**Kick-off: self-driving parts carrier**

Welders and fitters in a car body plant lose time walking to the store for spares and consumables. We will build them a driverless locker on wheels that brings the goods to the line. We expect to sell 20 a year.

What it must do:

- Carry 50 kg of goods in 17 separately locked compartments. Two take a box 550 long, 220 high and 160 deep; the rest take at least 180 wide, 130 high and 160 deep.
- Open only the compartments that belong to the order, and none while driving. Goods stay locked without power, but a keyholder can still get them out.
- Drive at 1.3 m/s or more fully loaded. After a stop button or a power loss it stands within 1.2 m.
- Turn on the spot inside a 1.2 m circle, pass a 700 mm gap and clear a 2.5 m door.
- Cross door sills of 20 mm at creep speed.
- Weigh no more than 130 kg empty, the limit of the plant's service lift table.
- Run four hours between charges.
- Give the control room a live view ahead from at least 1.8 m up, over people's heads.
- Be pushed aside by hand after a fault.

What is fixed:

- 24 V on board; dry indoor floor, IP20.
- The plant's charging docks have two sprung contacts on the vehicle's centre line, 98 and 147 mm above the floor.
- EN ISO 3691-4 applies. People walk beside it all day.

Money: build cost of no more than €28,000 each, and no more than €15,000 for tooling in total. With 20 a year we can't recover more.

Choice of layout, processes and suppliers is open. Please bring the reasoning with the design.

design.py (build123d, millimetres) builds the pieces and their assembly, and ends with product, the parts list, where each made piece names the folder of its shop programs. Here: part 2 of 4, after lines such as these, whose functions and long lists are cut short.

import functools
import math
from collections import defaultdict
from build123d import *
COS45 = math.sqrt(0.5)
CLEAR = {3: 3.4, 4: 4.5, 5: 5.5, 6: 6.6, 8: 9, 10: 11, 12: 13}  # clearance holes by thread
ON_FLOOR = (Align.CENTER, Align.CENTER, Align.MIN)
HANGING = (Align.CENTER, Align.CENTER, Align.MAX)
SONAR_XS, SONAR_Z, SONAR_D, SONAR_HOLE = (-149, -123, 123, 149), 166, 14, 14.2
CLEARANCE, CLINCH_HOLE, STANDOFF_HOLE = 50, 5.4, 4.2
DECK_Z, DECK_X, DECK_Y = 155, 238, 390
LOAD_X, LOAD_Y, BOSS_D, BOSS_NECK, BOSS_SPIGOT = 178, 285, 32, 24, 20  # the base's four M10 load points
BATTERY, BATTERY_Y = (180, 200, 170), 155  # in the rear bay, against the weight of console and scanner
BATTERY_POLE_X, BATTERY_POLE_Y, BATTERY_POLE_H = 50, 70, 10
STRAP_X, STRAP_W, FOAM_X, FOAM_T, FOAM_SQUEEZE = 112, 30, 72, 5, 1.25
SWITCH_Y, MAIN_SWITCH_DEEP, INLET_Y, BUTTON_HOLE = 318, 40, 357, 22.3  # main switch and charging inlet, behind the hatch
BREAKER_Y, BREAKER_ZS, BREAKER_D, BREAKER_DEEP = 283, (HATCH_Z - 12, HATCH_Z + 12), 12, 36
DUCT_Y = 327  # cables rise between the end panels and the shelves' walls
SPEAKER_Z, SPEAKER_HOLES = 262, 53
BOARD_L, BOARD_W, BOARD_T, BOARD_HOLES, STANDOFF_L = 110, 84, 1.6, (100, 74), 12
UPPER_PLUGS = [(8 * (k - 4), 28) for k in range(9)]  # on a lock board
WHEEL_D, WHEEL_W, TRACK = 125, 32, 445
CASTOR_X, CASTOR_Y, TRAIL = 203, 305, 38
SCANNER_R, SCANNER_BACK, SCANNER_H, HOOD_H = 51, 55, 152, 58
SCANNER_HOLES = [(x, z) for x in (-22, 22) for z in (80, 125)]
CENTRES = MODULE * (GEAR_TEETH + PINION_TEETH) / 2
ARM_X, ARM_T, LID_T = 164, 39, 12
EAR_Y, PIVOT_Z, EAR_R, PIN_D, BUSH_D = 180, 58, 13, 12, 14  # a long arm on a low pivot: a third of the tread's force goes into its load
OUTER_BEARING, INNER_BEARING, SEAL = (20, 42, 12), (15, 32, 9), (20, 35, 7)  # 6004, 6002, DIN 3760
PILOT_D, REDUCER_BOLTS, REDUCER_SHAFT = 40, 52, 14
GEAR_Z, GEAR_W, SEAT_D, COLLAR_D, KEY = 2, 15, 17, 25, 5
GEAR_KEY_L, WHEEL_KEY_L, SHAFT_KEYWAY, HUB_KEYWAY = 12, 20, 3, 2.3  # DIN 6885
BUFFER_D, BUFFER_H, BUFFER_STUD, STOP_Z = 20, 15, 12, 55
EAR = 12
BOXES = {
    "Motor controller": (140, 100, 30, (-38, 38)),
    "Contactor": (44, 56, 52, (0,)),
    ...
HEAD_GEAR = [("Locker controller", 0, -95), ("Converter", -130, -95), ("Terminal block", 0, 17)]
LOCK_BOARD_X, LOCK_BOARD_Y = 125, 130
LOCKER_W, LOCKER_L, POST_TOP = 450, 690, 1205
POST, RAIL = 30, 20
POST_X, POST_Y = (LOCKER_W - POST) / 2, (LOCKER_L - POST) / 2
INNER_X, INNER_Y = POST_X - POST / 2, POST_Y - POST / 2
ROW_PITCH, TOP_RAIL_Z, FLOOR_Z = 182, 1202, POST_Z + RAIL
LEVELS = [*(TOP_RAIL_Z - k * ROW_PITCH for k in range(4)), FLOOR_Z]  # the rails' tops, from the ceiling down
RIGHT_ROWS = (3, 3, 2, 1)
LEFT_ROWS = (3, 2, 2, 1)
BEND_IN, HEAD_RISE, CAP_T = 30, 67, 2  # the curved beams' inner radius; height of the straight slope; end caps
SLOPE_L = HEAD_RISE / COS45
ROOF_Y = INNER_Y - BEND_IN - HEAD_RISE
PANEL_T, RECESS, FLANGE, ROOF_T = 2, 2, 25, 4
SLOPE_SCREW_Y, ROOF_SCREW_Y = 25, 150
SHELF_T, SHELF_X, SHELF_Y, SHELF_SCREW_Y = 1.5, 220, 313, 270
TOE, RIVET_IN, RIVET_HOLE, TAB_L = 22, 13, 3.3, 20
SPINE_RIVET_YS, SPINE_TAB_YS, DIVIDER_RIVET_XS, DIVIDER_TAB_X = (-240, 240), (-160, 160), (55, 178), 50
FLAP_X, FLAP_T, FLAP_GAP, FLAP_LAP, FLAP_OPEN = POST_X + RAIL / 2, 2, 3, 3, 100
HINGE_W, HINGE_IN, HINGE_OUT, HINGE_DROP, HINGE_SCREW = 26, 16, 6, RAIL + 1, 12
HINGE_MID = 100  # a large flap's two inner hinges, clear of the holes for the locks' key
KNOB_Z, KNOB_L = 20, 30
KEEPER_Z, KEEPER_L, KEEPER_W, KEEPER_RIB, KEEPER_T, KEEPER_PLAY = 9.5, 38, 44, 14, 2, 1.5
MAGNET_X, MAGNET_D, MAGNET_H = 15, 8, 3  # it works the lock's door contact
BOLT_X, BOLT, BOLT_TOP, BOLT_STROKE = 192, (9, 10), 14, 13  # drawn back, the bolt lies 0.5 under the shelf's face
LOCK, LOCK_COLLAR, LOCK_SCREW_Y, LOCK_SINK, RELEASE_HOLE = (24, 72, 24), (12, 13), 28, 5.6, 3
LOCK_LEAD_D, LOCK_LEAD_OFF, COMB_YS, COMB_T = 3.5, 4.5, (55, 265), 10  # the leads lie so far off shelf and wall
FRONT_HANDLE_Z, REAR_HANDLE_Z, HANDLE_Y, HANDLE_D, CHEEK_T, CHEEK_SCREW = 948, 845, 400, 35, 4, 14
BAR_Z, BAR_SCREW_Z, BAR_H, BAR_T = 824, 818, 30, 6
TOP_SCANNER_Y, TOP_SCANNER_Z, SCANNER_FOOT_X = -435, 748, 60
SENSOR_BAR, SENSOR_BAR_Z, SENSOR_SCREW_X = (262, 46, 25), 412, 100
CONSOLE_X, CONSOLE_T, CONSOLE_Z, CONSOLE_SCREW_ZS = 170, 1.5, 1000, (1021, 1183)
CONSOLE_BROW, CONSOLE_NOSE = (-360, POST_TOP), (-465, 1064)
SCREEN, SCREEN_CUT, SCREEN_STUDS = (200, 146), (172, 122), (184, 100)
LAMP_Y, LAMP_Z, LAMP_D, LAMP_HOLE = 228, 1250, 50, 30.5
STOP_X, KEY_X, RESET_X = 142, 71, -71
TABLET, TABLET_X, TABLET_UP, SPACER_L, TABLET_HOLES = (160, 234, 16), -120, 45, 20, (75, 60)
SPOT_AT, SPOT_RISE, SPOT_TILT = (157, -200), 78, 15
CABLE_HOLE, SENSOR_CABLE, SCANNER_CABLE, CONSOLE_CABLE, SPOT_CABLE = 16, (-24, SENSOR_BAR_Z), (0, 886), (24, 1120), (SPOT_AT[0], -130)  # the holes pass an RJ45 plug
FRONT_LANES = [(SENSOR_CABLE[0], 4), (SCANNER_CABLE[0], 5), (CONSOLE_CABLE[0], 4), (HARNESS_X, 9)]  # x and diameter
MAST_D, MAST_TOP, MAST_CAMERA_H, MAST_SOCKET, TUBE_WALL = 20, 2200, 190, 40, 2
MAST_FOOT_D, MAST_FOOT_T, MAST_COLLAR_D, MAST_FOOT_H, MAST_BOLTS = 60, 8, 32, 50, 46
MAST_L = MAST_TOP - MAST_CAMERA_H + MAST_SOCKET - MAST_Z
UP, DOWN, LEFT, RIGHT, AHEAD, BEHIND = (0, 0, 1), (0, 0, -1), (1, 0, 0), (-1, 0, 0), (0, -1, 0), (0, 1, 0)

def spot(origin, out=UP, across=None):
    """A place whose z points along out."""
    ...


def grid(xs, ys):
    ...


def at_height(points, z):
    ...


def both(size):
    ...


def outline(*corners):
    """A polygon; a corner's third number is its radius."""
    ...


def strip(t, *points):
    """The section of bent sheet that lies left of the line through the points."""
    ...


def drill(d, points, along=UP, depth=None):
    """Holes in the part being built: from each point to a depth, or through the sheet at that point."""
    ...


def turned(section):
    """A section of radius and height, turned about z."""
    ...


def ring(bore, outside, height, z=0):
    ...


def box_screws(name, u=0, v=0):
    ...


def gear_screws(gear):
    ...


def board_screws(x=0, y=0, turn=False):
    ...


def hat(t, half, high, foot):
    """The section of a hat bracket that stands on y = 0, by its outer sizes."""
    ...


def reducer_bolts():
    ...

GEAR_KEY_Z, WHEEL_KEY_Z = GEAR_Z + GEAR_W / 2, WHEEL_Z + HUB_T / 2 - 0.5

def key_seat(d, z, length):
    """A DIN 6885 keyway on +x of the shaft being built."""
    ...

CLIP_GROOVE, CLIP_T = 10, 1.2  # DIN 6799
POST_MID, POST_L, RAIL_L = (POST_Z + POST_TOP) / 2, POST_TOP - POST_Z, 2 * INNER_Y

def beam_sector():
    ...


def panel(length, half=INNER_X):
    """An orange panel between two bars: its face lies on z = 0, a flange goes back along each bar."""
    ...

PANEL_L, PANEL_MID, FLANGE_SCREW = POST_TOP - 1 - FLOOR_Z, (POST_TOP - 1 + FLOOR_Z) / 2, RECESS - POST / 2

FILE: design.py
def slope_panel():
    """A pan, so that it bears a blow on the stop button."""
    half, flat = (SLOPE_L - 1) / 2, 2 * PANEL_T
    with BuildPart() as sheet:
        add(panel(2 * (half - flat)))
        extrude(Plane.YZ * strip(PANEL_T, (half, -FLANGE), (half, 0), (-half, 0), (-half, -FLANGE)), amount=INNER_X - flat - 1, both=True)
        drill(CLEAR[5], [(x, y, FLANGE_SCREW) for x, y in grid(both(INNER_X), both(SLOPE_SCREW_Y))], LEFT)
        drill(BUTTON_HOLE, grid((STOP_X, KEY_X), [0]))
        with Locations((KEY_X, BUTTON_HOLE / 2)):
            Box(3.2, 3.6, 3 * PANEL_T, mode=Mode.SUBTRACT)  # the key switch's notch
        drill(LAMP_HOLE, [(0, 0)])
    return sheet.part


def tablet_screws(x=0, y=0):
    return grid((x - TABLET_HOLES[0] / 2, x + TABLET_HOLES[0] / 2), (y - TABLET_HOLES[1] / 2, y + TABLET_HOLES[1] / 2))


def make_front_slope():
    with BuildPart() as sheet:
        add(slope_panel())
        drill(CLEAR[4], tablet_screws(TABLET_X))
        drill(CABLE_HOLE, [(TABLET_X, 0)])  # the tablet's cable
    return sheet.part


def make_rear_slope():
    with BuildPart() as sheet:
        add(slope_panel())
        drill(BUTTON_HOLE, [(RESET_X, 0)])
    return sheet.part


SLOPE_MID = Vector(ROOF_Y + HEAD_RISE / 2, POST_TOP + HEAD_RISE / 2)  # distance from the middle, height; the bars lie BEND_IN and more beyond it
SLOPE_OUT = Vector(COS45, COS45)


LAMP_PANEL_FOOT = [(INNER_Y - 0.5, TOP_RAIL_Z + 0.5 - POST_TOP), (INNER_Y - 1.5, 7)]  # the corner of its free lower edge


def make_lamp_panel():
    """Closes the head's side. x runs along the robot, y up from the posts' tops; flanges lie on the slope bars and the roof bar."""
    seat = SLOPE_MID + SLOPE_OUT * BEND_IN - Vector(0, POST_TOP)
    root, run, top = seat - SLOPE_OUT * 2 * PANEL_T, Vector(COS45, -COS45) * (SLOPE_L / 2), HEAD_RISE + BEND_IN
    half = [*LAMP_PANEL_FOOT, tuple(root + run)[:2], tuple(root - run)[:2], (ROOF_Y + 8, top - 1.5), (ROOF_Y, top - 0.5), (ROOF_Y, top - 2 * PANEL_T)]
    with BuildPart() as sheet:
        extrude(outline(*half, *((-x, y) for x, y in half[::-1])), amount=-PANEL_T)
        for side in both(1):
            out = Vector(side * COS45, COS45)
            edge = Plane((side * seat.X, seat.Y), out, out.cross(Vector(UP)))
            extrude(edge * strip(PANEL_T, (0, -FLANGE), (0, 0), (-10, 0)), amount=SLOPE_L / 2, both=True)
            drill(CLEAR[5], [(side * seat.X, seat.Y, FLANGE_SCREW)], out)
        extrude(Plane((0, top), BEHIND, LEFT) * strip(PANEL_T, (0, -FLANGE), (0, 0), (-10, 0)), amount=ROOF_Y - PANEL_T, both=True)
        drill(CLEAR[5], [(x, top, FLANGE_SCREW) for x in both(ROOF_SCREW_Y)], BEHIND)
        drill(LAMP_HOLE, grid(both(LAMP_Y), [LAMP_Z - POST_TOP]))
    return sheet.part


def mast_screws():
    return [p.position for p in PolarLocations(MAST_BOLTS / 2, 4, 45)]


def make_roof():
    with BuildPart() as roof:
        with BuildSketch():
            RectangleRounded(LOCKER_W - 4, 2 * ROOF_Y - 2, 3)
        extrude(amount=ROOF_T)
        drill(CLEAR[5], grid(both(POST_X), both(ROOF_SCREW_Y)) + mast_screws())
        drill(CLEAR[8], [SPOT_AT])
        drill(CABLE_HOLE, [(0, 0), SPOT_CABLE])
    return roof.part


# ---------------------------------------------------------------- compartments


def flap_places(count):
    return [(k - (count - 1) / 2) * RAIL_L / count for k in range(count)]


def row_dividers(row):
    """The side (+1 left, -1 right) and y of each divider of a row."""
    return [(side, y + RAIL_L / count / 2) for side, count in ((1, LEFT_ROWS[row]), (-1, RIGHT_ROWS[row])) for y in flap_places(count)[:-1]]


def row_locks(row):
    return [(side, y) for side, count in ((1, LEFT_ROWS[row]), (-1, RIGHT_ROWS[row])) for y in flap_places(count)]


def lock_screws(row):
    return [(side * BOLT_X, y + dy) for side, y in row_locks(row) for dy in both(LOCK_SCREW_Y)]


def row_height(row):
    """From a shelf's top to the underside of the next. The ceiling hangs under its rails."""
    return LEVELS[row] - LEVELS[row + 1] - SHELF_T - (RAIL + SHELF_T) * (row == 0)


def row_rivets(row):
    return grid([RIVET_IN], SPINE_RIVET_YS) + [(side * x, y + side * RIVET_IN) for side, y in row_dividers(row) for x in DIVIDER_RIVET_XS]


def tab_slots(row):
    """Slots for the tabs of a row's walls."""
    with BuildSketch() as slots:
        with Locations(*grid([0], SPINE_TAB_YS)):
            Rectangle(SHELF_T + 0.25, TAB_L + 0.25)
        for side, y in row_dividers(row):
            with Locations((side * DIVIDER_TAB_X, y)):
                Rectangle(TAB_L + 0.25, SHELF_T + 0.25)
    return slots.sketch


def shelf(row):
    """The floor of a row with its two end walls, which stop short of the locks' cables above."""
    wall, last = row_height(row) + SHELF_T - (8 if row else 1), row == len(RIGHT_ROWS) - 1
    with BuildPart() as sheet:
        extrude(Plane.YZ * strip(SHELF_T, (-SHELF_Y, wall), (-SHELF_Y, 0), (SHELF_Y, 0), (SHELF_Y, wall)), amount=INNER_X + 3, both=True)
        with BuildSketch():
            Rectangle(2 * SHELF_X, 2 * (SHELF_Y - 2 * SHELF_T))
        extrude(amount=SHELF_T)
        with BuildSketch():
            with Locations(*((side * BOLT_X, y) for side, y in row_locks(row))):
                Rectangle(LOCK_COLLAR[0] + 0.6, LOCK_COLLAR[1] + 0.6)
        extrude(amount=SHELF_T, mode=Mode.SUBTRACT)
        with Locations(*at_height(lock_screws(row), SHELF_T)):
            CounterSinkHole(CLEAR[3] / 2, LOCK_SINK / 2, 2 * SHELF_T, 90)
        drill(CLEAR[5 if last else 4], grid(both(POST_X), both(SHELF_SCREW_Y)))
        drill(RIVET_HOLE, row_rivets(row))
        if last:
            drill(20, grid(both(LOAD_X), both(LOAD_Y)))  # the way to the M10 bolts
        else:
            extrude(tab_slots(row + 1), amount=SHELF_T, mode=Mode.SUBTRACT)
    return sheet.part


def make_top_shelf():
    return shelf(0)


def make_second_shelf():
    return shelf(1)


def make_third_shelf():
    return shelf(2)


def make_floor_shelf():
    return shelf(3)


def make_ceiling():
    """Carries the locker's control gear."""
    with BuildPart() as sheet:
        with BuildSketch():
            RectangleRounded(2 * SHELF_X - 2, 2 * SHELF_Y, 2)
        extrude(amount=SHELF_T)
        extrude(tab_slots(0), amount=SHELF_T, mode=Mode.SUBTRACT)
        drill(CLEAR[4], grid(both(POST_X), both(SHELF_SCREW_Y)))
        drill(STANDOFF_HOLE, [p for x in both(LOCK_BOARD_X) for p in board_screws(x, LOCK_BOARD_Y)])
        drill(CLINCH_HOLE, gear_screws(HEAD_GEAR))
    return sheet.part


def tab(at, high):
    return [(at + TAB_L / 2, high), (at + TAB_L / 2, high + SHELF_T + 0.3), (at - TAB_L / 2, high + SHELF_T + 0.3), (at - TAB_L / 2, high)]


def spine(row):
    """The wall between left and right: riveted by its toe, with tabs in the shelf above."""
    half, high, face = SHELF_Y - 4, row_height(row) - 0.5, SHELF_T / 2
    with BuildPart() as wall:
        extrude(Plane.XZ * strip(SHELF_T, (-face, 10), (-face, 0), (TOE, 0)), amount=half, both=True)
        extrude(Plane.YZ * outline((-half, 10), (half, 10), (half, high), *tab(SPINE_TAB_YS[1], high), *tab(SPINE_TAB_YS[0], high), (-half, high)), amount=face, both=True)
        drill(RIVET_HOLE, grid([RIVET_IN], SPINE_RIVET_YS))
    return wall.part


def make_top_spine():
    return spine(0)


def make_spine():
    return spine(1)


def make_floor_spine():
    return spine(3)


def divider(row):
    """The wall between two flaps. Below a shelf it leaves room for rail, lock and cables."""
    high, face, near, far, root = row_height(row) - 0.5, SHELF_T / 2, 2, FLAP_X - 2, 2 * SHELF_T
    room = [(far, high - 25), (BOLT_X - 22, high - 25), (BOLT_X - 22, high - 13), (90, high - 13), (90, high)] if row else [(far, high)]
    with BuildPart() as wall:
        extrude(Plane.YZ.offset(TOE + 2) * strip(SHELF_T, (-face, 10), (-face, 0), (TOE, 0)), amount=far - TOE - 2)
        extrude(Plane.XZ * outline((near, root), (far, root), *room, *tab(DIVIDER_TAB_X, high), (near, high)), amount=face, both=True)
        drill(RIVET_HOLE, grid(DIVIDER_RIVET_XS, [RIVET_IN]))
    return wall.part


def make_top_divider():
    return divider(0)


def make_divider():
    return divider(1)


def hinge_places(count):
    """A large flap pulls with 1.9 N m when level, and needs the friction of four."""
    outer = both((RAIL_L / count - FLAP_GAP) / 2 - HINGE_IN)
    return outer + both(HINGE_MID) if count == 1 else outer


def flap(count, row):
    """Its origin lies on the inner face, at the height of the shelf's rail."""
    axis = LEVELS[row] - LEVELS[row + 1] - HINGE_DROP
    with BuildPart() as sheet:
        with BuildSketch():
            with Locations((0, -FLAP_LAP)):
                RectangleRounded(RAIL_L / count - FLAP_GAP, axis - 1 + FLAP_LAP, 2, align=(Align.CENTER, Align.MIN))
        extrude(amount=FLAP_T)
        drill(CLINCH_HOLE, grid(hinge_places(count), [axis - HINGE_SCREW]))
        drill(CLEAR[4], [(0, KNOB_Z)])
    return sheet.part


def make_small_flap():
    return flap(3, 0)


def make_medium_flap():
    return flap(2, 2)


def make_large_flap():
    return flap(1, 3)


def keeper(width):
    """Under the knob's screw, and bonded along the flap's lower edge, which it stiffens. The lock's bolt rises through its tongue."""
    with BuildPart() as angle:
        extrude(Plane.YZ * strip(KEEPER_T, (KNOB_Z + 10, 0), (KEEPER_Z, 0), (KEEPER_Z, -KEEPER_RIB)), amount=width / 2, both=True)
        with Locations((0, KEEPER_Z, -KEEPER_RIB)):
            Box(KEEPER_W, KEEPER_T, KEEPER_L - KEEPER_RIB, align=(Align.CENTER, Align.MIN, Align.MAX))
        fillet(angle.edges().filter_by(Axis.Y).group_by(Axis.Z)[0], 3)
        drill(CLEAR[4], [(0, KNOB_Z)])
        drill(MAGNET_D + 0.2, [(MAGNET_X, KEEPER_Z, BOLT_X - FLAP_X)], BEHIND)
        with Locations((0, KEEPER_Z, BOLT_X - FLAP_X)):
            Box(BOLT[1] + 2 * KEEPER_PLAY, 3 * KEEPER_T, BOLT[0] + 2 * KEEPER_PLAY, mode=Mode.SUBTRACT)
    return angle.part


def make_keeper():
    return keeper(KEEPER_W)


def make_medium_keeper():
    return keeper(RAIL_L / 2 - 16)


def make_large_keeper():
    return keeper(RAIL_L - 16)


def comb(lanes, off):
    """Bonded on z = 0."""
    (first, _), (last, thickest) = lanes[0], lanes[-1]
    with BuildPart() as holder:
        with BuildSketch(Plane.XZ):
            with Locations(((first + last) / 2, 0)):
                RectangleRounded(last - first + thickest + 8, off + thickest / 2 + 1.5, 0.5, align=(Align.CENTER, Align.MIN))
            for x, d in lanes:
                with Locations((x, off)):
                    Circle(d / 2 + 0.15, mode=Mode.SUBTRACT)
                    Rectangle(0.8 * d, 2 * thickest, align=(Align.CENTER, Align.MIN), mode=Mode.SUBTRACT)
        extrude(amount=COMB_T / 2, both=True)
    return holder.part


def make_lock_comb():
    return comb([(x, LOCK_LEAD_D) for x, _ in UPPER_PLUGS], LOCK_LEAD_OFF)


def make_front_comb():
    return comb(FRONT_LANES, DUCT_Y - SHELF_Y)


# ---------------------------------------------------------------- fittings of the locker


def make_handle_tube():
    return ring(HANDLE_D - 2 * TUBE_WALL, HANDLE_D, LOCKER_W, -LOCKER_W / 2)


def make_handle_cheek():
    """Its origin lies on the post's slot, the tube on +x."""
    reach, nose = HANDLE_Y - POST_Y, HANDLE_D / 2 + 4.5
    with BuildPart() as cheek:
        extrude(outline((-13, -26, 3), (reach + nose, -nose + 1, nose - 1.5), (reach + nose, nose - 1, nose - 1.5), (-13, 26, 3)), amount=CHEEK_T)
        drill(CLEAR[5], grid([0], both(CHEEK_SCREW)))
        drill(3.2, [(reach, 0)])  # vents the tube for welding
    return cheek.part


def make_scanner_bar():
    with BuildPart() as bar:
        with BuildSketch():
            RectangleRounded(LOCKER_W - 4, BAR_H, 2)
        extrude(amount=BAR_T)
        drill(CLEAR[5], grid(both(POST_X), [BAR_SCREW_Z - BAR_Z]))
        drill(5, grid(both(SCANNER_FOOT_X), [0]))
    return bar.part


SCANNER_HAT = -TOP_SCANNER_Y - SCANNER_BACK - LOCKER_L / 2 - BAR_T


def make_scanner_bracket():
    """Its origin is the middle of the bar's face."""
    low, high = -BAR_H / 2, TOP_SCANNER_Z + SCANNER_H - BAR_Z
    with BuildPart() as bracket:
        extrude(Plane.XZ.offset(-low) * hat(PANEL_T, 46, SCANNER_HAT, SCANNER_FOOT_X + 10), amount=low - high)
        drill(CLEAR[5], grid(both(SCANNER_FOOT_X), [0]))
        drill(CLEAR[5], [(x, TOP_SCANNER_Z + z - BAR_Z, SCANNER_HAT) for x, z in SCANNER_HOLES])
        drill(CABLE_HOLE, [(SCANNER_CABLE[0], SCANNER_CABLE[1] - BAR_Z, SCANNER_HAT)])
    return bracket.part


CONSOLE_LINE = [(y + LOCKER_L / 2, z - CONSOLE_Z) for y, z in (CONSOLE_BROW, CONSOLE_NOSE)]  # from the posts' faces and the console's foot
BROW, NOSE = (Vector(0, *p) for p in CONSOLE_LINE)
SCREEN_PLACE = spot((BROW + NOSE) / 2, Vector(LEFT).cross(BROW - NOSE))


def make_console():
    with BuildPart() as shell:
        extrude(Plane.YZ * strip(CONSOLE_T, (1, BROW.Z), *CONSOLE_LINE, (1, 0)), amount=CONSOLE_X - CONSOLE_T, both=True)
        with Locations(SCREEN_PLACE):
            Box(*SCREEN_CUT, 6, mode=Mode.SUBTRACT)
        drill(CLEAR[4], [(SCREEN_PLACE * Pos(p)).position for p in grid(both(SCREEN_STUDS[0] / 2), both(SCREEN_STUDS[1] / 2))], SCREEN_PLACE.z_axis.direction)
    return shell.part


def make_left_console_cheek():
    root, flat = -2 * CONSOLE_T, -10
    with BuildPart() as cheek:
        extrude(strip(CONSOLE_T, (POST_X + POST / 2 - 1 - CONSOLE_X, 0), (-CONSOLE_T, 0), (-CONSOLE_T, flat)), amount=BROW.Z)
        extrude(Plane.YZ * outline((root, 0), (root, BROW.Z), (*CONSOLE_LINE[0], 3), (*CONSOLE_LINE[1], 3), (flat, 0)), amount=CONSOLE_T, dir=RIGHT)
        drill(CLEAR[5], [(POST_X - CONSOLE_X, 0, z - CONSOLE_Z) for z in CONSOLE_SCREW_ZS], BEHIND)
    return cheek.part


def make_right_console_cheek():
    with BuildPart() as cheek:
        mirror(make_left_console_cheek(), Plane.YZ)
    return cheek.part


def make_tablet_plate():
    with BuildPart() as plate:
        with BuildSketch():
            RectangleRounded(TABLET[0] - 6, TABLET[1] - 6, 10)
        extrude(amount=PANEL_T)
        drill(CLEAR[4], tablet_screws(0, -TABLET_UP))
    return plate.part


def make_mast():
    return ring(MAST_D - 2 * TUBE_WALL, MAST_D, MAST_L)


MAST_SET_ZS, MAST_BORE, MAST_FLOOR = (MAST_FOOT_H - 28, MAST_FOOT_H - 9), MAST_D + 0.2, MAST_FOOT_H - MAST_SOCKET
MAST_FOOT_OUTSIDE = [(MAST_FOOT_D / 2, 0), (MAST_FOOT_D / 2, MAST_FOOT_T), (MAST_COLLAR_D / 2, MAST_FOOT_T), (MAST_COLLAR_D / 2, MAST_FOOT_H - 1), (MAST_COLLAR_D / 2 - 1, MAST_FOOT_H)]
MAST_FOOT_INSIDE = [(CABLE_HOLE / 2 + 1, 0), (CABLE_HOLE / 2 + 1, MAST_FLOOR), (MAST_BORE / 2, MAST_FLOOR), (MAST_BORE / 2, MAST_FOOT_H - 0.5), (MAST_BORE / 2 + 0.5, MAST_FOOT_H)]


def make_mast_foot():
    with BuildPart() as foot:
        add(turned(outline(*MAST_FOOT_OUTSIDE, *MAST_FOOT_INSIDE[::-1])))
        drill(5, mast_screws(), depth=MAST_FOOT_T)
        drill(5, [(0, 0, z) for z in MAST_SET_ZS], AHEAD, MAST_COLLAR_D)
    return foot.part


def make_circuit_board():
    """The bare laminate of the lock boards and of the light and sensor board."""
    with BuildPart() as board:
        with BuildSketch():
            RectangleRounded(BOARD_L, BOARD_W, 2)
        extrude(amount=BOARD_T)
        drill(3.2, board_screws())
    return board.part


def make_lock_board():
    return make_circuit_board()


def make_light_board():
    return make_circuit_board()


# ---------------------------------------------------------------- standard parts

SCREW_HEADS = {  # diameter, height, key
    "ISO7380": {3: (5.7, 1.65, 2), 4: (7.6, 2.2, 2.5), 5: (9.5, 2.75, 3), 6: (10.5, 3.3, 4), 8: (14, 4.4, 5), 10: (17.5, 5.5, 6)},
    "ISO4762": {4: (7, 4, 3), 5: (8.5, 5, 4)},
}


def socket(key, top, deep):
    """A hexagon socket in the part being built."""
    with BuildSketch(Plane.XY.offset(top)) as hexagon:
        RegularPolygon(key / 2, 6, major_radius=False)
    extrude(hexagon.sketch, amount=-deep, mode=Mode.SUBTRACT)


def make_screw(standard, d, length):
    across, high, key = SCREW_HEADS[standard][d]
    head = [(across / 2, 0.15 * high), (0.45 * across, 0.4 * high), (0.62 * key, high)] if standard == "ISO7380" else [(across / 2, high - 0.4), (across / 2 - 0.4, high)]
    with BuildPart() as screw:
        add(turned(outline((0, -length), (0.38 * d, -length), (d / 2, 0.12 * d - length), (d / 2, 0), (across / 2, 0), *head, (0, high))))
        socket(key, high, 0.55 * high)
    return screw.part


def make_countersunk_screw():
    """ISO 7046, M3 x 6; the top of its head is z = 0."""
    with BuildPart() as screw:
        add(turned(outline((0, -6), (1.2, -6), (1.5, -5.7), (1.5, 1.5 - LOCK_SINK / 2), (LOCK_SINK / 2, 0), (0, 0))))
        for turn in (0, 90):
            Box(3, 0.7, 1, rotation=(0, 0, turn), align=HANGING, mode=Mode.SUBTRACT)
    return screw.part


def make_set_screw():
    with BuildPart() as screw:
        add(turned(outline((0, -6), (1.9, -6), (2.5, -5.4), (2.5, 0), (0, 0))))
        socket(2.5, 0, 2.5)
    return screw.part


def make_nut(d, flats, high, collar):
    """With a nylon insert in its collar."""
    with BuildPart() as nut:
        with BuildSketch():
            RegularPolygon(flats / 2, 6, major_radius=False)
            Circle(d / 2, mode=Mode.SUBTRACT)
        extrude(amount=high)
        add(turned(outline((d / 2, high), (0.47 * flats, high), (0.4 * flats, high + collar), (d / 2, high + collar))))
    return nut.part


HAMMER_NUTS = {6: (4, 10, 5.8, 3.1, 1, 1.3), 8: (5, 16, 7.8, 4.2, 1.8, 1.6)}  # by slot: thread, length, width, thickness, bevel, neck


def make_hammer_nut(slot):
    """It bears under the lips on z = 0; the slot runs along x. Its spring isn't drawn"""
    d, length, width, thick, bevel, neck = HAMMER_NUTS[slot]
    half = [(length / 2, 0), (length / 2, bevel - thick), (length / 2 - bevel, -thick)]
    with BuildPart() as nut:
        extrude(Plane.YZ * outline(*half, *((-x, y) for x, y in half[::-1])), amount=width / 2, both=True)
        Box(width, width, neck, align=ON_FLOOR)
        drill(d, [(0, 0)])
    return nut.part


def make_clinch_nut():
    """Hardened stainless where it goes into stainless sheet."""
    return turned(outline((2, -0.9), (2.7, -0.9), (2.7, 0), (3.95, 0), (3.95, 2), (2, 2)))


def make_blind_rivet():
    """As set through two sheets."""
    back = -2 * SHELF_T
    return turned(outline((0, 1.3), (1, 1.3), (3.35, 0.45), (3.35, 0), (1.6, 0), (1.6, back), (2.3, back), (2.3, back - 1.3), (1.7, back - 3.2), (0, back - 3.2)))


def make_e_clip():
    with BuildPart() as clip:
        add(ring(CLIP_GROOVE, 20, CLIP_T))
        extrude(outline((0, 4.2), (0, -4.2), (11, -5), (11, 5)), amount=CLIP_T, mode=Mode.SUBTRACT)
    return clip.part


def make_key(length):
    with BuildPart() as key:
        with BuildSketch():
            SlotOverall(length, KEY)
        extrude(amount=KEY)
    return key.part


def make_bearing_ring(size, inner):
    bore, outside, width = size
    split = bore + 0.32 * (outside - bore)
    if inner:
        return ring(bore, split, width)
    race, rim = split / 2 + 0.1, outside / 2 - 3
    return turned(outline((race, 0.3), (rim, 0.3), (rim, 0), (outside / 2, 0), (outside / 2, width), (rim, width), (rim, width - 0.3), (race, width - 0.3)))


def make_shaft_seal():
    """Its open side, toward the grease, is +z."""
    shaft, bore, width = SEAL[0] / 2, SEAL[1] / 2, SEAL[2]
    return turned(outline((bore, 0), (bore, width), (bore - 2, width), (bore - 2, 2), (shaft + 2.5, 2), (shaft + 2.5, 6), (shaft + 0.8, 6), (shaft, 5), (shaft + 1, 2), (shaft + 1, 0)))


def make_flanged_bush():
    return turned(outline((PIN_D / 2, -11), (BUSH_D / 2, -11), (BUSH_D / 2, 0), (10, 0), (10, 1), (PIN_D / 2, 1)))


def make_buffer():
    return turned(outline((0, -BUFFER_STUD), (3, -BUFFER_STUD), (3, 0), (BUFFER_D / 2, 0), (BUFFER_D / 2, BUFFER_H, 2), (0, BUFFER_H)))


# ---------------------------------------------------------------- bought units of the base

GEARMOTOR = [("reducer", 62, 42), ("motor", 65, 66), ("brake", 56, 29), ("encoder", 48, 12)]  # diameter and length, from the flange back.
ROTOR_D = 8


def gearmotor_stage(name):
    """A stage's diameter and the z of its two ends; the flange is z = 0."""
    top = 0
    for stage, d, length in GEARMOTOR:
        if stage == name:
            return d, top - length, top
        top -= length


SHAFT_TIP = LID_T + GEAR_Z + GEAR_W - 0.5


def make_reducer_housing():
    d, low, _ = gearmotor_stage("reducer")
    with BuildPart() as housing:
        add(turned(outline((ROTOR_D / 2 + 0.1, low), (d / 2, low), (d / 2, 0), (PILOT_D / 2 - 0.01, 0), (PILOT_D / 2 - 0.01, 3), (8.55, 3), (8.55, -14), (23, -14), (23, low + 6), (ROTOR_D / 2 + 0.1, low + 6))))
        drill(5, [(x, y - CENTRES) for x, y in reducer_bolts()], DOWN, 11)
    return housing.part


def make_reducer_output():
    """The planet carrier with its keyed shaft."""
    shoulder, shaft = LID_T + GEAR_Z, REDUCER_SHAFT / 2 - 0.005
    with BuildPart() as output:
        add(turned(outline((0, -26), (7, -26), (7, -35), (22, -35), (22, -14.1), (8.5, -14.1), (8.5, shoulder), (shaft, shoulder), (shaft, SHAFT_TIP), (0, SHAFT_TIP))))
        key_seat(REDUCER_SHAFT, LID_T + GEAR_KEY_Z, GEAR_KEY_L)
        drill(6, [(0, 0, SHAFT_TIP)], DOWN, 15)
    return output.part


def make_motor_stator():
    d, low, top = gearmotor_stage("motor")
    bore = ROTOR_D / 2 + 0.05
    return turned(outline((bore, low), (d / 2, low, 2), (d / 2, top, 2), (bore, top), (bore, top - 9), (17.5, top - 9), (17.5, low + 9), (bore, low + 9)))


def make_motor_rotor():
    """Sun gear, magnets, brake disc and code disc on one shaft."""
    (_, low, top), (_, disc, _), (_, tail, _), shaft = gearmotor_stage("motor"), gearmotor_stage("brake"), gearmotor_stage("encoder"), ROTOR_D / 2
    drums = [(tail + 3, tail + 5, 15), (disc + 21, disc + 25, 22), (low + 9.1, top - 9.1, 17), (top + 7.5, top + 15, 6)]
    return turned(outline((0, tail + 3), *[p for a, b, r in drums for p in ((shaft, a), (r, a), (r, b), (shaft, b))][1:-1], (0, top + 15)))


def make_motor_brake():
    d, low, top = gearmotor_stage("brake")
    bore = ROTOR_D / 2 + 0.5
    return turned(outline((bore, low), (d / 2, low), (d / 2, top), (bore, top), (bore, low + 25.2), (23, low + 25.2), (23, low + 20.8), (bore, low + 20.8)))


def make_motor_encoder():
    d, low, top = gearmotor_stage("encoder")
    return turned(outline((0, low), (d / 2, low, 2), (d / 2, top), (17, top), (17, low + 2), (0, low + 2)))


CASTOR_RACE, CASTOR_HUB, CASTOR_T, CASTOR_AXLE, CASTOR_STEM = 64, 40, 3, 10, 25
CASTOR_CROWN, CASTOR_AXLE_Z = -12, WHEEL_D / 2 - DECK_Z


def make_castor_stem():
    """The upper race with its M12 stem and the king pin, riveted under the fork."""
    under = CASTOR_CROWN - CASTOR_T - 0.2
    return turned(outline((0, CASTOR_STEM), (5, CASTOR_STEM), (6, CASTOR_STEM - 1), (6, 0), (30, 0), (30, -6), (6, -6), (6, under), (9, under), (7, under - 3), (0, under - 3)))


def make_castor_fork():
    """The wheel trails at -x."""
    half = CASTOR_HUB / 2 + CASTOR_T
    with BuildPart() as fork:
        extrude(Plane.YZ * strip(CASTOR_T, (half, -DECK_Z), (half, CASTOR_CROWN), (-half, CASTOR_CROWN), (-half, -DECK_Z)), amount=WHEEL_D, both=True)
        side = outline((CASTOR_RACE / 2, CASTOR_CROWN), (-CASTOR_RACE / 2, CASTOR_CROWN), (-TRAIL - 17, CASTOR_AXLE_Z - 13, 12), (-TRAIL + 10, CASTOR_AXLE_Z - 13, 12), (CASTOR_RACE / 2, CASTOR_CROWN - 14))
        extrude(Plane.XZ * side, amount=WHEEL_D, both=True, mode=Mode.INTERSECT)
        with Locations((0, 0, CASTOR_CROWN)):
            Cone(CASTOR_RACE / 2, 30, 5.95, align=ON_FLOOR)
        drill(12.2, [(0, 0, CASTOR_CROWN)])
        with Locations(spot((-TRAIL, 0, CASTOR_AXLE_Z), BEHIND)):
            Cylinder(CASTOR_AXLE / 2, 2 * half)
        for way in both(1):
            with BuildSketch(Plane((-TRAIL, way * half, CASTOR_AXLE_Z), LEFT, (0, way, 0))):
                RegularPolygon(8, 6, major_radius=False)
            extrude(amount=6)
    return fork.part


def make_castor_wheel():
    half = [(CASTOR_AXLE / 2 + 0.1, CASTOR_HUB / 2 - 0.2), (14, CASTOR_HUB / 2 - 0.2), (16, 13), (46, 13), (48, WHEEL_W / 2), (WHEEL_D / 2, WHEEL_W / 2, 11)]
    return turned(outline(*half, *((p[0], -p[1], *p[2:]) for p in half[::-1])))


def make_scanner_housing():
    """As it hangs: the hood's end is z = 0, and it looks toward -y."""
    with BuildPart() as housing:
        with BuildSketch(Plane.XY.offset(HOOD_H)):
            Circle(SCANNER_R)
            add(outline((-SCANNER_R, 0), (SCANNER_R, 0), (SCANNER_R, SCANNER_BACK, 5), (-SCANNER_R, SCANNER_BACK, 5)))
        extrude(amount=SCANNER_H - 6 - HOOD_H)
        with Locations((0, -SCANNER_R, HOOD_H + 38)):
            Box(30, 5, 34, mode=Mode.SUBTRACT)  # the field of the signal lamps
        with Locations((0, -SCANNER_R, HOOD_H)):
            Box(10, 8, 19, align=ON_FLOOR, mode=Mode.SUBTRACT)  # the status display
        drill(5, [(x, SCANNER_BACK, z) for x, z in SCANNER_HOLES], AHEAD, 9)
    return housing.part


def make_scanner_hood():
    return turned(outline((0, 0), (47, 0, 3), (47, 14), (44, 15), (33, 50), (42, 52), (43, HOOD_H), (0, HOOD_H)))


def make_scanner_plug():
    with BuildPart() as plug:
        with BuildSketch(Plane.XY.offset(SCANNER_H - 6)):
            Circle(SCANNER_R - 1)
            add(outline((1 - SCANNER_R, 0), (SCANNER_R - 1, 0), (SCANNER_R - 1, SCANNER_BACK - 1, 5), (1 - SCANNER_R, SCANNER_BACK - 1, 5)))
        extrude(amount=6)
    return plug.part


def make_box(name):
    """A unit on its base plate, with ribs for cooling and a row of terminals along its -y side."""
    length, width, high, _ = BOXES[name]
    with BuildPart() as unit:
        with BuildSketch():
            RectangleRounded(length + 2 * EAR, width if len(box_screws(name)) > 2 else 20, 3)
        extrude(amount=2)
        with BuildSketch():
            RectangleRounded(length, width, 3)
        extrude(amount=high)
        if width > 40:
            with Locations((0, -width / 2, high)):
                Box(length - 12, 24, 16, mode=Mode.SUBTRACT)
            with Locations((0, 6, high)):
                with GridLocations(12, 0, int(length / 12) - 1, 1):
                    Box(5, width - 28, 6, mode=Mode.SUBTRACT)
        drill(CLEAR[4], box_screws(name))
    return unit.part


def make_battery():
    with BuildPart() as pack:
        Box(*BATTERY, align=ON_FLOOR)
        fillet(pack.edges().filter_by(Axis.Z), 8)
        with Locations(*((x, BATTERY_POLE_Y, BATTERY[2]) for x in (*both(BATTERY_POLE_X), 0))):
            Cylinder(9, BATTERY_POLE_H, align=ON_FLOOR)  # the poles, and between them the CAN socket
    return pack.part


def make_foam_pad():
    with BuildPart() as pad:
        Box(STRAP_W, STRAP_W, FOAM_T, align=HANGING)
    return pad.part


def make_speaker():
    """It sounds toward -z, through the frame."""
    with BuildPart() as speaker:
        with BuildSketch():
            RectangleRounded(66, 66, 6)
        extrude(amount=2)
        add(turned(outline((0, 2), (28, 2), (17, 16), (22, 16), (22, 28), (0, 28))))
        Cone(27, 8, 12, align=ON_FLOOR, mode=Mode.SUBTRACT)
        drill(CLEAR[4], grid(both(SPEAKER_HOLES / 2), both(SPEAKER_HOLES / 2)))
    return speaker.part


def make_sonar():
    return turned(outline((0, -20), (SONAR_D / 2, -20), (SONAR_D / 2, 0), (8, 0), (7.5, 1), (0, 1)))


def make_led_strip(length):
    with BuildPart() as leds:
        Box(1.6, 8, length, align=(Align.MIN, Align.CENTER, Align.CENTER))
    return leds.part


def make_main_switch():
    """Its body lies behind the wall at -z; neck and lever stand out of it."""
    with BuildPart() as switch:
        Box(44, 44, MAIN_SWITCH_DEEP, align=HANGING)
        Cylinder(11, 11, align=ON_FLOOR)
        with Locations((0, 0, 11)):
            Box(20, 7, 10, align=ON_FLOOR)
    return switch.part


def make_breaker():
    """Its body lies behind the wall at -z."""
    with BuildPart() as breaker:
        Box(20, 15, BREAKER_DEEP, align=HANGING)
        Cylinder(BREAKER_D / 2, 10, align=ON_FLOOR)
        Cylinder(3.2, 16, align=ON_FLOOR)
    return breaker.part


def make_panel_socket():
    """Its flange bears on z = 0 from behind the wall; the M22 neck holds the contacts."""
    return turned(outline((0, -16), (11, -16), (11, -3), (14.5, -3), (14.5, 0), (11, 0), (11, 18), (8, 18), (8, 6), (0, 6)))


def make_harness_plug():
    """It screws onto the socket's neck."""
    return turned(outline((0, 7), (7.9, 7), (7.9, 18), (11, 18), (11, 11), (13, 11), (13, 24), (11, 26), (11, 44), (7, 54), (0, 54)))

# ---------------------------------------------------------------- bought units of the locker


def make_hinge_frame_leaf():
    """The pin lies on x, y is up and z points out. A hood over the knuckle stops the flap; friction in the knuckle holds it where it is left."""
    stop = Vector(0, -20).rotate(Axis.Z, FLAP_OPEN)
    with BuildPart() as leaf:
        with BuildSketch(Plane.ZY):
            Circle(6.5)
            Polygon((0, 0), (stop.X, stop.Y), (20, 20), (-HINGE_OUT, 20), (-HINGE_OUT, 1), align=None, mode=Mode.INTERSECT)
            add(outline((-HINGE_OUT, 1), (-1.5, 1), (-1.5, 16.5, 1), (-HINGE_OUT, 16.5)))
            Circle(3.8)
        extrude(amount=HINGE_W / 2, both=True)
        Cylinder(4.2, HINGE_W / 2, rotation=(0, 90, 0), mode=Mode.SUBTRACT)
        Cylinder(1.5, HINGE_W, rotation=(0, 90, 0))
        drill(CLEAR[4], [(0, HINGE_DROP - RAIL / 2)])
    return leaf.part


def make_hinge_flap_leaf():
    thick = HINGE_OUT - FLAP_T
    with BuildPart() as leaf:
        extrude(outline((-HINGE_W / 2, -1), (-HINGE_W / 2, -20, 3), (HINGE_W / 2, -20, 3), (HINGE_W / 2, -1)), amount=-thick)
        Cylinder(thick + 0.2, HINGE_W, rotation=(0, 90, 0), mode=Mode.SUBTRACT)
        Cylinder(thick - 0.1, HINGE_W / 2 - 0.2, rotation=(0, 90, 0))
        Box(HINGE_W / 2 - 0.2, 8, thick - 0.5, align=(Align.CENTER, Align.MAX, Align.MAX))
        Cylinder(1.55, HINGE_W, rotation=(0, 90, 0), mode=Mode.SUBTRACT)
        drill(CLEAR[4], [(0, -HINGE_SCREW)])
    return leaf.part


def make_knob():
    with BuildPart() as knob:
        add(turned(outline((0, 0), (5.5, 0), (9, KNOB_L, 2), (0, KNOB_L))))
        drill(4, [(0, 0)], depth=10)
    return knob.part


def make_lock_case():
    """It hangs under the shelf at z = 0, with its collar flush in the shelf; the flap is toward +x."""
    face = 7.5
    with BuildPart() as case:
        with Locations((face - LOCK[0] / 2, 0)):
            Box(*LOCK, align=HANGING)
        Box(*LOCK_COLLAR, SHELF_T, align=ON_FLOOR)
        with Locations((0, 0, 2 - LOCK[2])):
            Box(BOLT[0] + 0.2, BOLT[1] + 0.2, LOCK[2], align=ON_FLOOR, mode=Mode.SUBTRACT)
        with Locations(*grid([0], both(LOCK_SCREW_Y))):
            CounterSinkHole(1.5, 2.2, 7, 90)  # the mouths clear the tips of the screws' cones
        drill(RELEASE_HOLE, [(face, 0, -RAIL / 2)], RIGHT, 2)  # the hand release
    return case.part


def make_lock_bolt():
    """It stays drawn back while the flap is open, and rises when the keeper's magnet is over the case; its chamfers pull the flap home."""
    foot = 2 - LOCK[2] + BOLT_STROKE
    with BuildPart() as bolt:
        with Locations((0, 0, foot)):
            Box(*BOLT, BOLT_TOP - foot, align=ON_FLOOR)
        chamfer(bolt.edges().group_by(Axis.Z)[-1], 2)
    return bolt.part


def make_beam_cap():
    with BuildPart() as cap:
        extrude(beam_sector(), amount=CAP_T / 2, both=True)
    return cap.part


def make_lamp_base():
    return turned(outline((0, -18), (15, -18), (15, 0), (LAMP_D / 2, 0), (LAMP_D / 2, 12), (0, 12)))


def make_lamp_dome():
    return turned(outline((0, 12), (LAMP_D / 2, 12), (LAMP_D / 2, 38, 23), (0, 38)))


DISC_T, RESET_DEEP = 1, 42


def make_reset_button():
    """Its collar seats on z = 0, and its contact block passes the hole. The cap is drawn fixed"""
    with BuildPart() as button:
        add(turned(outline((0, -14), (11, -14), (11, 0), (14.5, 0), (14.5, 9, 1.2), (10, 9), (10, 18, 2), (0, 18))))
        with Locations((0, 0, -14)):
            Box(15, 15, RESET_DEEP - 14, align=HANGING)
    return button.part


def make_grommet(t):
    """It sits in a sheet that lies below z = 0."""
    bore, hole, flange = CABLE_HOLE / 2 - 2, CABLE_HOLE / 2, CABLE_HOLE / 2 + 2
    return turned(outline((bore, 1.5, 0.5), (bore, -t - 1.5, 0.5), (hole - 0.5, -t - 1.5), (hole + 0.6, -t - 0.5), (hole + 0.6, -t), (hole, -t), (hole, 0), (flange, 0), (flange, 1.5, 0.8)))


def make_touch_panel():
    with BuildPart() as unit:
        with BuildSketch():
            RectangleRounded(*SCREEN, 4)
        extrude(amount=6)
        with Locations((0, 4, 6)):
            Box(156, 94, 2, mode=Mode.SUBTRACT)
        Box(SCREEN_CUT[0] - 2, SCREEN_CUT[1] - 2, 28, align=HANGING)
        with GridLocations(*SCREEN_STUDS, 2, 2):
            Cylinder(2, 8, align=HANGING)
    return unit.part


def make_touch_glass():
    with BuildPart() as glass:
        with Locations((0, 4, 5)):
            Box(156, 94, 0.8, align=ON_FLOOR)
    return glass.part


def make_tablet_case():
    with BuildPart() as case:
        with BuildSketch():
            RectangleRounded(*TABLET[:2], 14)
        extrude(amount=TABLET[2])
        fillet(case.edges().group_by(Axis.Z)[-1], 3)
        with BuildSketch(Plane.XY.offset(TABLET[2])):
            RectangleRounded(TABLET[0] - 26, TABLET[1] - 30, 4)
        extrude(amount=-6, mode=Mode.SUBTRACT)
        drill(4, tablet_screws(0, -TABLET_UP), depth=8)
    return case.part


def make_tablet():
    with BuildPart() as tablet:
        with BuildSketch(Plane.XY.offset(TABLET[2] - 6)):
            RectangleRounded(TABLET[0] - 26, TABLET[1] - 30, 4)
        extrude(amount=4.5)
        add(make_tablet_screen(), mode=Mode.SUBTRACT)
        for d, end in ((10, -1), (3, 1)):  # home button and camera
            drill(d, [(0, end * (TABLET[1] / 2 - 22), TABLET[2] - 1.5)], DOWN, 0.6)
    return tablet.part


def make_tablet_screen():
    with BuildPart() as screen:
        with Locations((0, 0, TABLET[2] - 1.5)):
            Box(TABLET[0] - 30, TABLET[1] - 58, 1, align=HANGING)
    return screen.part


SPOT_FACE = Pos(0, 0, SPOT_RISE) * Rot(90 + SPOT_TILT, 0, 0) * Pos(0, 0, 36)
SPOT_LENS_X, SPOT_LENS_D = 32, 52


def make_spotlight():
    """A finned oval housing on a stem with an M8 stud."""
    with BuildPart() as housing:
        for z, wide, high in ((-12, 66, 44), (-40, 58, 39), (-64, 36, 24)):
            with BuildSketch(Plane.XY.offset(z)):
                Ellipse(wide, high)
        loft()
        with Locations((0, 0, -14)):
            with GridLocations(11, 0, 10, 1):
                with Locations((0, 34), (0, -34)):
                    Box(5, 30, 60, align=HANGING, mode=Mode.SUBTRACT)
        with BuildSketch():
            Ellipse(75, 47)
        extrude(amount=-12)
        drill(SPOT_LENS_D, grid(both(SPOT_LENS_X), [0]), DOWN, 4)
    with BuildPart() as lamp:
        add(housing.part.moved(SPOT_FACE))
        Box(26, 24, SPOT_RISE - 14, align=ON_FLOOR)
        Cylinder(4, 14, align=HANGING)
    return lamp.part


def make_spot_lens():
    return turned(outline((0, -4), (SPOT_LENS_D / 2, -4), (SPOT_LENS_D / 2, 0), (SPOT_LENS_D / 4, 4), (0, 5)))


def make_mast_camera():
    """It looks down ahead of the robot; the mast goes into its socket."""
    with BuildPart() as camera:
        extrude(Plane.YZ * outline((-16, 0, 3), (22, 0, 3), (22, MAST_CAMERA_H, 6), (-46, MAST_CAMERA_H, 6), (-46, MAST_CAMERA_H - 62, 6), (-16, MAST_CAMERA_H - 95)), amount=35, both=True)
        drill(MAST_BORE, [(0, 0)], depth=MAST_SOCKET)
        drill(5, [(0, 0, MAST_SOCKET / 2)], AHEAD, 20)
    return camera.part


def make_sensor_bar():
    length, high, deep = SENSOR_BAR
    with BuildPart() as bar:
        with BuildSketch():
            RectangleRounded(length, high, 5)
        extrude(amount=deep)
        fillet(bar.edges().group_by(Axis.Z)[-1], 3)
        add(make_sensor_window(), mode=Mode.SUBTRACT)
        drill(4, grid(both(SENSOR_SCREW_X), [0]), depth=9)
    return bar.part


def make_sensor_window():
    length, _, deep = SENSOR_BAR
    with BuildPart() as window:
        with BuildSketch(Plane.XY.offset(deep)):
            with Locations((0, -3)):
                RectangleRounded(length - 22, 14, 3)
        extrude(amount=-2)
    return window.part


# ---------------------------------------------------------------- buttons and key switches, to their data sheets

PANEL_PUSH_BUTTON_BARREL = 16  # barrel thread, major diameter
PANEL_PUSH_BUTTON_HEAD = 18  # head diameter
PANEL_PUSH_BUTTON_HEAD_H = 2  # head height
PANEL_PUSH_BUTTON_BUTTON = 12  # button diameter
PANEL_PUSH_BUTTON_RAISE = 0.3  # how far the button stands above the head
PANEL_PUSH_BUTTON_TRAVEL = 2.5  # button travel
PANEL_PUSH_BUTTON_THREAD_L = 15  # threaded length behind the panel's front
PANEL_PUSH_BUTTON_DEPTH = 26  # depth behind the panel's front, without the tabs
PANEL_PUSH_BUTTON_TABS = [[-4.0, 0], [0, 0], [4.0, 0]]  # tabs' places, x and y
PANEL_PUSH_BUTTON_TAB_L = 7  # tab length
PANEL_PUSH_BUTTON_NUT = 18  # nut across flats
PANEL_PUSH_BUTTON_PANEL = 2  # panel thickness for which the nut is drawn
PANEL_PUSH_BUTTON_RING = []  # diameter of the light ring, on lit sizes


def make_panel_push_button_body():
    with BuildPart() as body:
        with Locations((0, 0, PANEL_PUSH_BUTTON_HEAD_H / 2)):
            Cylinder(PANEL_PUSH_BUTTON_HEAD / 2, PANEL_PUSH_BUTTON_HEAD_H)
        chamfer(body.edges().sort_by(Axis.Z)[-1], 0.8)
        with Locations((0, 0, -PANEL_PUSH_BUTTON_THREAD_L / 2)):
            Cylinder(PANEL_PUSH_BUTTON_BARREL / 2, PANEL_PUSH_BUTTON_THREAD_L)
        with Locations((0, 0, -PANEL_PUSH_BUTTON_DEPTH / 2)):
            Cylinder(PANEL_PUSH_BUTTON_BARREL / 2 - 1, PANEL_PUSH_BUTTON_DEPTH)  # plastic switch block
        with Locations(*[(x, y, -PANEL_PUSH_BUTTON_DEPTH - PANEL_PUSH_BUTTON_TAB_L / 2) for x, y in PANEL_PUSH_BUTTON_TABS]):
            Box(0.5, 2.2 if PANEL_PUSH_BUTTON_BARREL < 14 else 2.8, PANEL_PUSH_BUTTON_TAB_L)
        with Locations(*[Location((x, y, -PANEL_PUSH_BUTTON_DEPTH - PANEL_PUSH_BUTTON_TAB_L + 2), (0, 90, 0)) for x, y in PANEL_PUSH_BUTTON_TABS]):
            Cylinder(0.6, 1, mode=Mode.SUBTRACT)
        for ring in PANEL_PUSH_BUTTON_RING:  # light ring round the button
            with Locations((0, 0, PANEL_PUSH_BUTTON_HEAD_H)):
                Cylinder(ring / 2, 0.5, mode=Mode.SUBTRACT)
        with Locations((0, 0, PANEL_PUSH_BUTTON_HEAD_H - 2.6 - PANEL_PUSH_BUTTON_TRAVEL)):
            Cylinder(PANEL_PUSH_BUTTON_BUTTON / 2 + 0.1, 9, align=(Align.CENTER, Align.CENTER, Align.MIN), mode=Mode.SUBTRACT)
    return body.part


def make_panel_push_button_button():
    with BuildPart() as button:
        with Locations((0, 0, PANEL_PUSH_BUTTON_HEAD_H - 2.5)):
            Cylinder(PANEL_PUSH_BUTTON_BUTTON / 2, 2.5 + PANEL_PUSH_BUTTON_RAISE, align=(Align.CENTER, Align.CENTER, Align.MIN))
        fillet(button.edges().sort_by(Axis.Z)[-1], 0.25)
    return button.part


def make_panel_push_button_nut():
    with BuildPart() as nut:
        with BuildSketch(Plane.XY.offset(-PANEL_PUSH_BUTTON_PANEL)):
            RegularPolygon(PANEL_PUSH_BUTTON_NUT / 2, 6, major_radius=False)
            Circle(PANEL_PUSH_BUTTON_BARREL / 2 + 0.04, mode=Mode.SUBTRACT)
        extrude(amount=-3)
    return nut.part


EMERGENCY_STOP_D = 22  # threaded body in the hole
EMERGENCY_STOP_COLLAR = 29.5  # collar diameter
EMERGENCY_STOP_COLLAR_H = 11  # collar height
EMERGENCY_STOP_HEAD = 40  # mushroom head diameter
EMERGENCY_STOP_HEAD_H = 19  # head height
EMERGENCY_STOP_RISE = 39  # head's top above the panel, without a key
EMERGENCY_STOP_TRAVEL = 5  # travel to the latch
EMERGENCY_STOP_KEY_D = 0  # lock barrel in the head, 0 for twist release
EMERGENCY_STOP_PANEL = 2  # panel thickness that it is drawn for
EMERGENCY_STOP_MAX_PANEL = 5  # thickest panel
EMERGENCY_STOP_NUT = 29  # fixing ring diameter
EMERGENCY_STOP_NUT_H = 6  # fixing ring height
EMERGENCY_STOP_DEEP = 47  # depth behind the panel's front, without solder tabs
EMERGENCY_STOP_BLOCK_W = 10  # width of one contact block
EMERGENCY_STOP_BLOCK_L = 38  # length of the contact blocks
EMERGENCY_STOP_BLOCKS = 2  # contact blocks side by side
EMERGENCY_STOP_SCREW = 5.5  # head of a terminal screw, turned from behind (0: solder tabs)
EMERGENCY_STOP_TERM_W = 0  # solder tab's width (0: screw terminals)
EMERGENCY_STOP_TERM_T = 0  # solder tab's thickness
EMERGENCY_STOP_TERM_L = 0  # solder tab's length


def make_emergency_stop_body():
    with BuildPart() as body:
        Cylinder(EMERGENCY_STOP_COLLAR / 2, EMERGENCY_STOP_COLLAR_H, align=(Align.CENTER, Align.CENTER, Align.MIN))
        fillet(body.edges().group_by(Axis.Z)[-1], 1.2)
        Cylinder(EMERGENCY_STOP_D / 2, EMERGENCY_STOP_MAX_PANEL + EMERGENCY_STOP_NUT_H + 2, rotation=(180, 0, 0), align=(Align.CENTER, Align.CENTER, Align.MIN))
        with Locations((0, 0, EMERGENCY_STOP_COLLAR_H)):
            Cylinder(0.41 * EMERGENCY_STOP_D + 0.15, 2 * EMERGENCY_STOP_TRAVEL + 2, mode=Mode.SUBTRACT)  # the head's stem slides here
    return body.part


def make_emergency_stop_head():
    with BuildPart() as head:
        with Locations((0, 0, EMERGENCY_STOP_RISE - EMERGENCY_STOP_HEAD_H / 2)):
            Cylinder(EMERGENCY_STOP_HEAD / 2, EMERGENCY_STOP_HEAD_H)
        fillet(head.edges().group_by(Axis.Z)[-1], 0.5 * EMERGENCY_STOP_HEAD_H)
        fillet(head.edges().group_by(Axis.Z)[0], 1.5)
        with Locations((0, 0, EMERGENCY_STOP_COLLAR_H - 0.8)):
            Cylinder(0.41 * EMERGENCY_STOP_D, EMERGENCY_STOP_RISE - EMERGENCY_STOP_COLLAR_H - 2, align=(Align.CENTER, Align.CENTER, Align.MIN))
        if EMERGENCY_STOP_KEY_D:
            with Locations((0, 0, EMERGENCY_STOP_RISE - 1)):
                Cylinder(EMERGENCY_STOP_KEY_D / 2, 5, align=(Align.CENTER, Align.CENTER, Align.MIN))
            with Locations((0, 0, EMERGENCY_STOP_RISE + 4)):
                Box(2, 0.55 * EMERGENCY_STOP_KEY_D, 6, mode=Mode.SUBTRACT)  # keyway
        else:
            with BuildSketch(Plane.XY.offset(EMERGENCY_STOP_RISE)):  # arrows that show the way to turn
                for a in (0, 120, 240):
                    SlotArc(CenterArc((0, 0), 0.19 * EMERGENCY_STOP_HEAD, a, 60), 0.035 * EMERGENCY_STOP_HEAD)
                    with Locations(Location((0.19 * EMERGENCY_STOP_HEAD * math.cos(math.radians(a)), 0.19 * EMERGENCY_STOP_HEAD * math.sin(math.radians(a)), 0), (0, 0, a + 30))):
                        RegularPolygon(0.07 * EMERGENCY_STOP_HEAD, 3)
            extrude(amount=-0.7, mode=Mode.SUBTRACT)
    return head.part


def make_emergency_stop_nut():
    with BuildPart() as nut:
        with Locations((0, 0, -EMERGENCY_STOP_PANEL - EMERGENCY_STOP_NUT_H / 2)):
            Cylinder(EMERGENCY_STOP_NUT / 2, EMERGENCY_STOP_NUT_H)
            with PolarLocations(EMERGENCY_STOP_NUT / 2, 12):
                Cylinder(0.05 * EMERGENCY_STOP_NUT, EMERGENCY_STOP_NUT_H, mode=Mode.SUBTRACT)
            Cylinder(EMERGENCY_STOP_D / 2, EMERGENCY_STOP_NUT_H, mode=Mode.SUBTRACT)
    return nut.part


def make_emergency_stop_contacts():
    top = -EMERGENCY_STOP_MAX_PANEL - EMERGENCY_STOP_NUT_H - 2
    with BuildPart() as contacts:
        with Locations((0, 0, top - 3)):
            Box(EMERGENCY_STOP_COLLAR, EMERGENCY_STOP_COLLAR, 6)  # coupling on the body's end
        fillet(contacts.edges().filter_by(Axis.Z), 2)
        with Locations((0, 0, (top - 6 - EMERGENCY_STOP_DEEP) / 2)):
            with GridLocations(EMERGENCY_STOP_BLOCK_W, 0, EMERGENCY_STOP_BLOCKS, 1):
                Box(EMERGENCY_STOP_BLOCK_W - 0.3, EMERGENCY_STOP_BLOCK_L, EMERGENCY_STOP_DEEP + top - 6)
        if EMERGENCY_STOP_SCREW:
            with GridLocations(EMERGENCY_STOP_BLOCK_W, EMERGENCY_STOP_BLOCK_L, EMERGENCY_STOP_BLOCKS, 2):
                with Locations((0, 0, 8 - EMERGENCY_STOP_DEEP)):
                    Box(4.5, 12, 4.5, mode=Mode.SUBTRACT)  # the wire goes in at the block's end
            with GridLocations(EMERGENCY_STOP_BLOCK_W, EMERGENCY_STOP_BLOCK_L - 10, EMERGENCY_STOP_BLOCKS, 2):
                with Locations((0, 0, -EMERGENCY_STOP_DEEP)):
                    Cylinder(EMERGENCY_STOP_SCREW / 2 + 0.5, 6, mode=Mode.SUBTRACT)
                with Locations((0, 0, 2.2 - EMERGENCY_STOP_DEEP)):
                    Cylinder(EMERGENCY_STOP_SCREW / 2, 2.4)  # terminal screw, sunk
                with Locations((0, 0, 1 - EMERGENCY_STOP_DEEP)):
                    Box(EMERGENCY_STOP_SCREW, 1, 1.6, mode=Mode.SUBTRACT)
        else:
            with Locations((0, 0, -EMERGENCY_STOP_DEEP - EMERGENCY_STOP_TERM_L / 2)):
                with GridLocations(EMERGENCY_STOP_BLOCK_W, EMERGENCY_STOP_BLOCK_L - 1.6 * EMERGENCY_STOP_TERM_W, EMERGENCY_STOP_BLOCKS, 2):
                    Box(EMERGENCY_STOP_TERM_W, EMERGENCY_STOP_TERM_T, EMERGENCY_STOP_TERM_L)
    return contacts.part


KEY_SELECTOR_SWITCH_BEZEL = 30  # bezel diameter
KEY_SELECTOR_SWITCH_RIM = 9  # bezel height above the panel
KEY_SELECTOR_SWITCH_FACE = 19  # diameter of the turning part in the bezel
KEY_SELECTOR_SWITCH_TALL = 42  # highest point above the panel
KEY_SELECTOR_SWITCH_DRAWN = 45
KEY_SELECTOR_SWITCH_PANEL = 2  # panel thickness that the nut is drawn for
KEY_SELECTOR_SWITCH_BLOCKS = 2  # contact blocks, side by side
KEY_SELECTOR_SWITCH_DEPTH = 45  # depth behind the panel's front, without wires


def make_key_selector_switch_head():
    with BuildPart() as head:
        with Locations((0, 0, KEY_SELECTOR_SWITCH_RIM / 2)):
            Cylinder(KEY_SELECTOR_SWITCH_BEZEL / 2, KEY_SELECTOR_SWITCH_RIM)
        chamfer(head.edges().group_by(Axis.Z)[-1], 1.5)
        with Locations((0, 0, -8)):
            Cylinder(11, 16)  # M22 barrel through the panel
        with Locations((0, 11.5, -0.4 * KEY_SELECTOR_SWITCH_PANEL)):
            Box(3, 2.4, 0.8 * KEY_SELECTOR_SWITCH_PANEL)  # lug that sits in the hole's notch
        with Locations((0, 0, KEY_SELECTOR_SWITCH_RIM / 2 + 1)):
            Cylinder(KEY_SELECTOR_SWITCH_FACE / 2 + 0.15, KEY_SELECTOR_SWITCH_RIM - 2, mode=Mode.SUBTRACT)  # pocket for the turning part
        with Locations((0, 0, -9)):
            Cylinder(8, 14, mode=Mode.SUBTRACT)
    return head.part


def make_key_selector_switch_nut():
    with BuildPart() as nut:
        with Locations((0, 0, -KEY_SELECTOR_SWITCH_PANEL - 2.5)):
            Cylinder(14.3, 5)
            Cylinder(11, 5, mode=Mode.SUBTRACT)
            with PolarLocations(14.6, 12):
                Cylinder(1.2, 5, mode=Mode.SUBTRACT)  # grips for the ring spanner
    return nut.part


def make_key_selector_switch_lock():
    with BuildPart() as lock:
        with Locations((0, 0, KEY_SELECTOR_SWITCH_RIM / 2 + 1.75)):
            Cylinder(KEY_SELECTOR_SWITCH_FACE / 2, KEY_SELECTOR_SWITCH_RIM - 0.5)
        chamfer(lock.edges().group_by(Axis.Z)[-1], 0.6)
        with Locations((0, 0, (KEY_SELECTOR_SWITCH_RIM + KEY_SELECTOR_SWITCH_TALL) / 2 - 6)):
            Box(2, 8, KEY_SELECTOR_SWITCH_TALL - KEY_SELECTOR_SWITCH_RIM - 12)  # the key's blade
        with BuildSketch(Plane.YZ):
            with Locations((0, KEY_SELECTOR_SWITCH_TALL - 10)):
                RectangleRounded(24, 20, 7)
            with Locations((0, KEY_SELECTOR_SWITCH_TALL - 5)):
                Circle(2.5, mode=Mode.SUBTRACT)  # for a key ring
        extrude(amount=1, both=True)
    return lock.part.rotate(Axis.Z, KEY_SELECTOR_SWITCH_DRAWN)
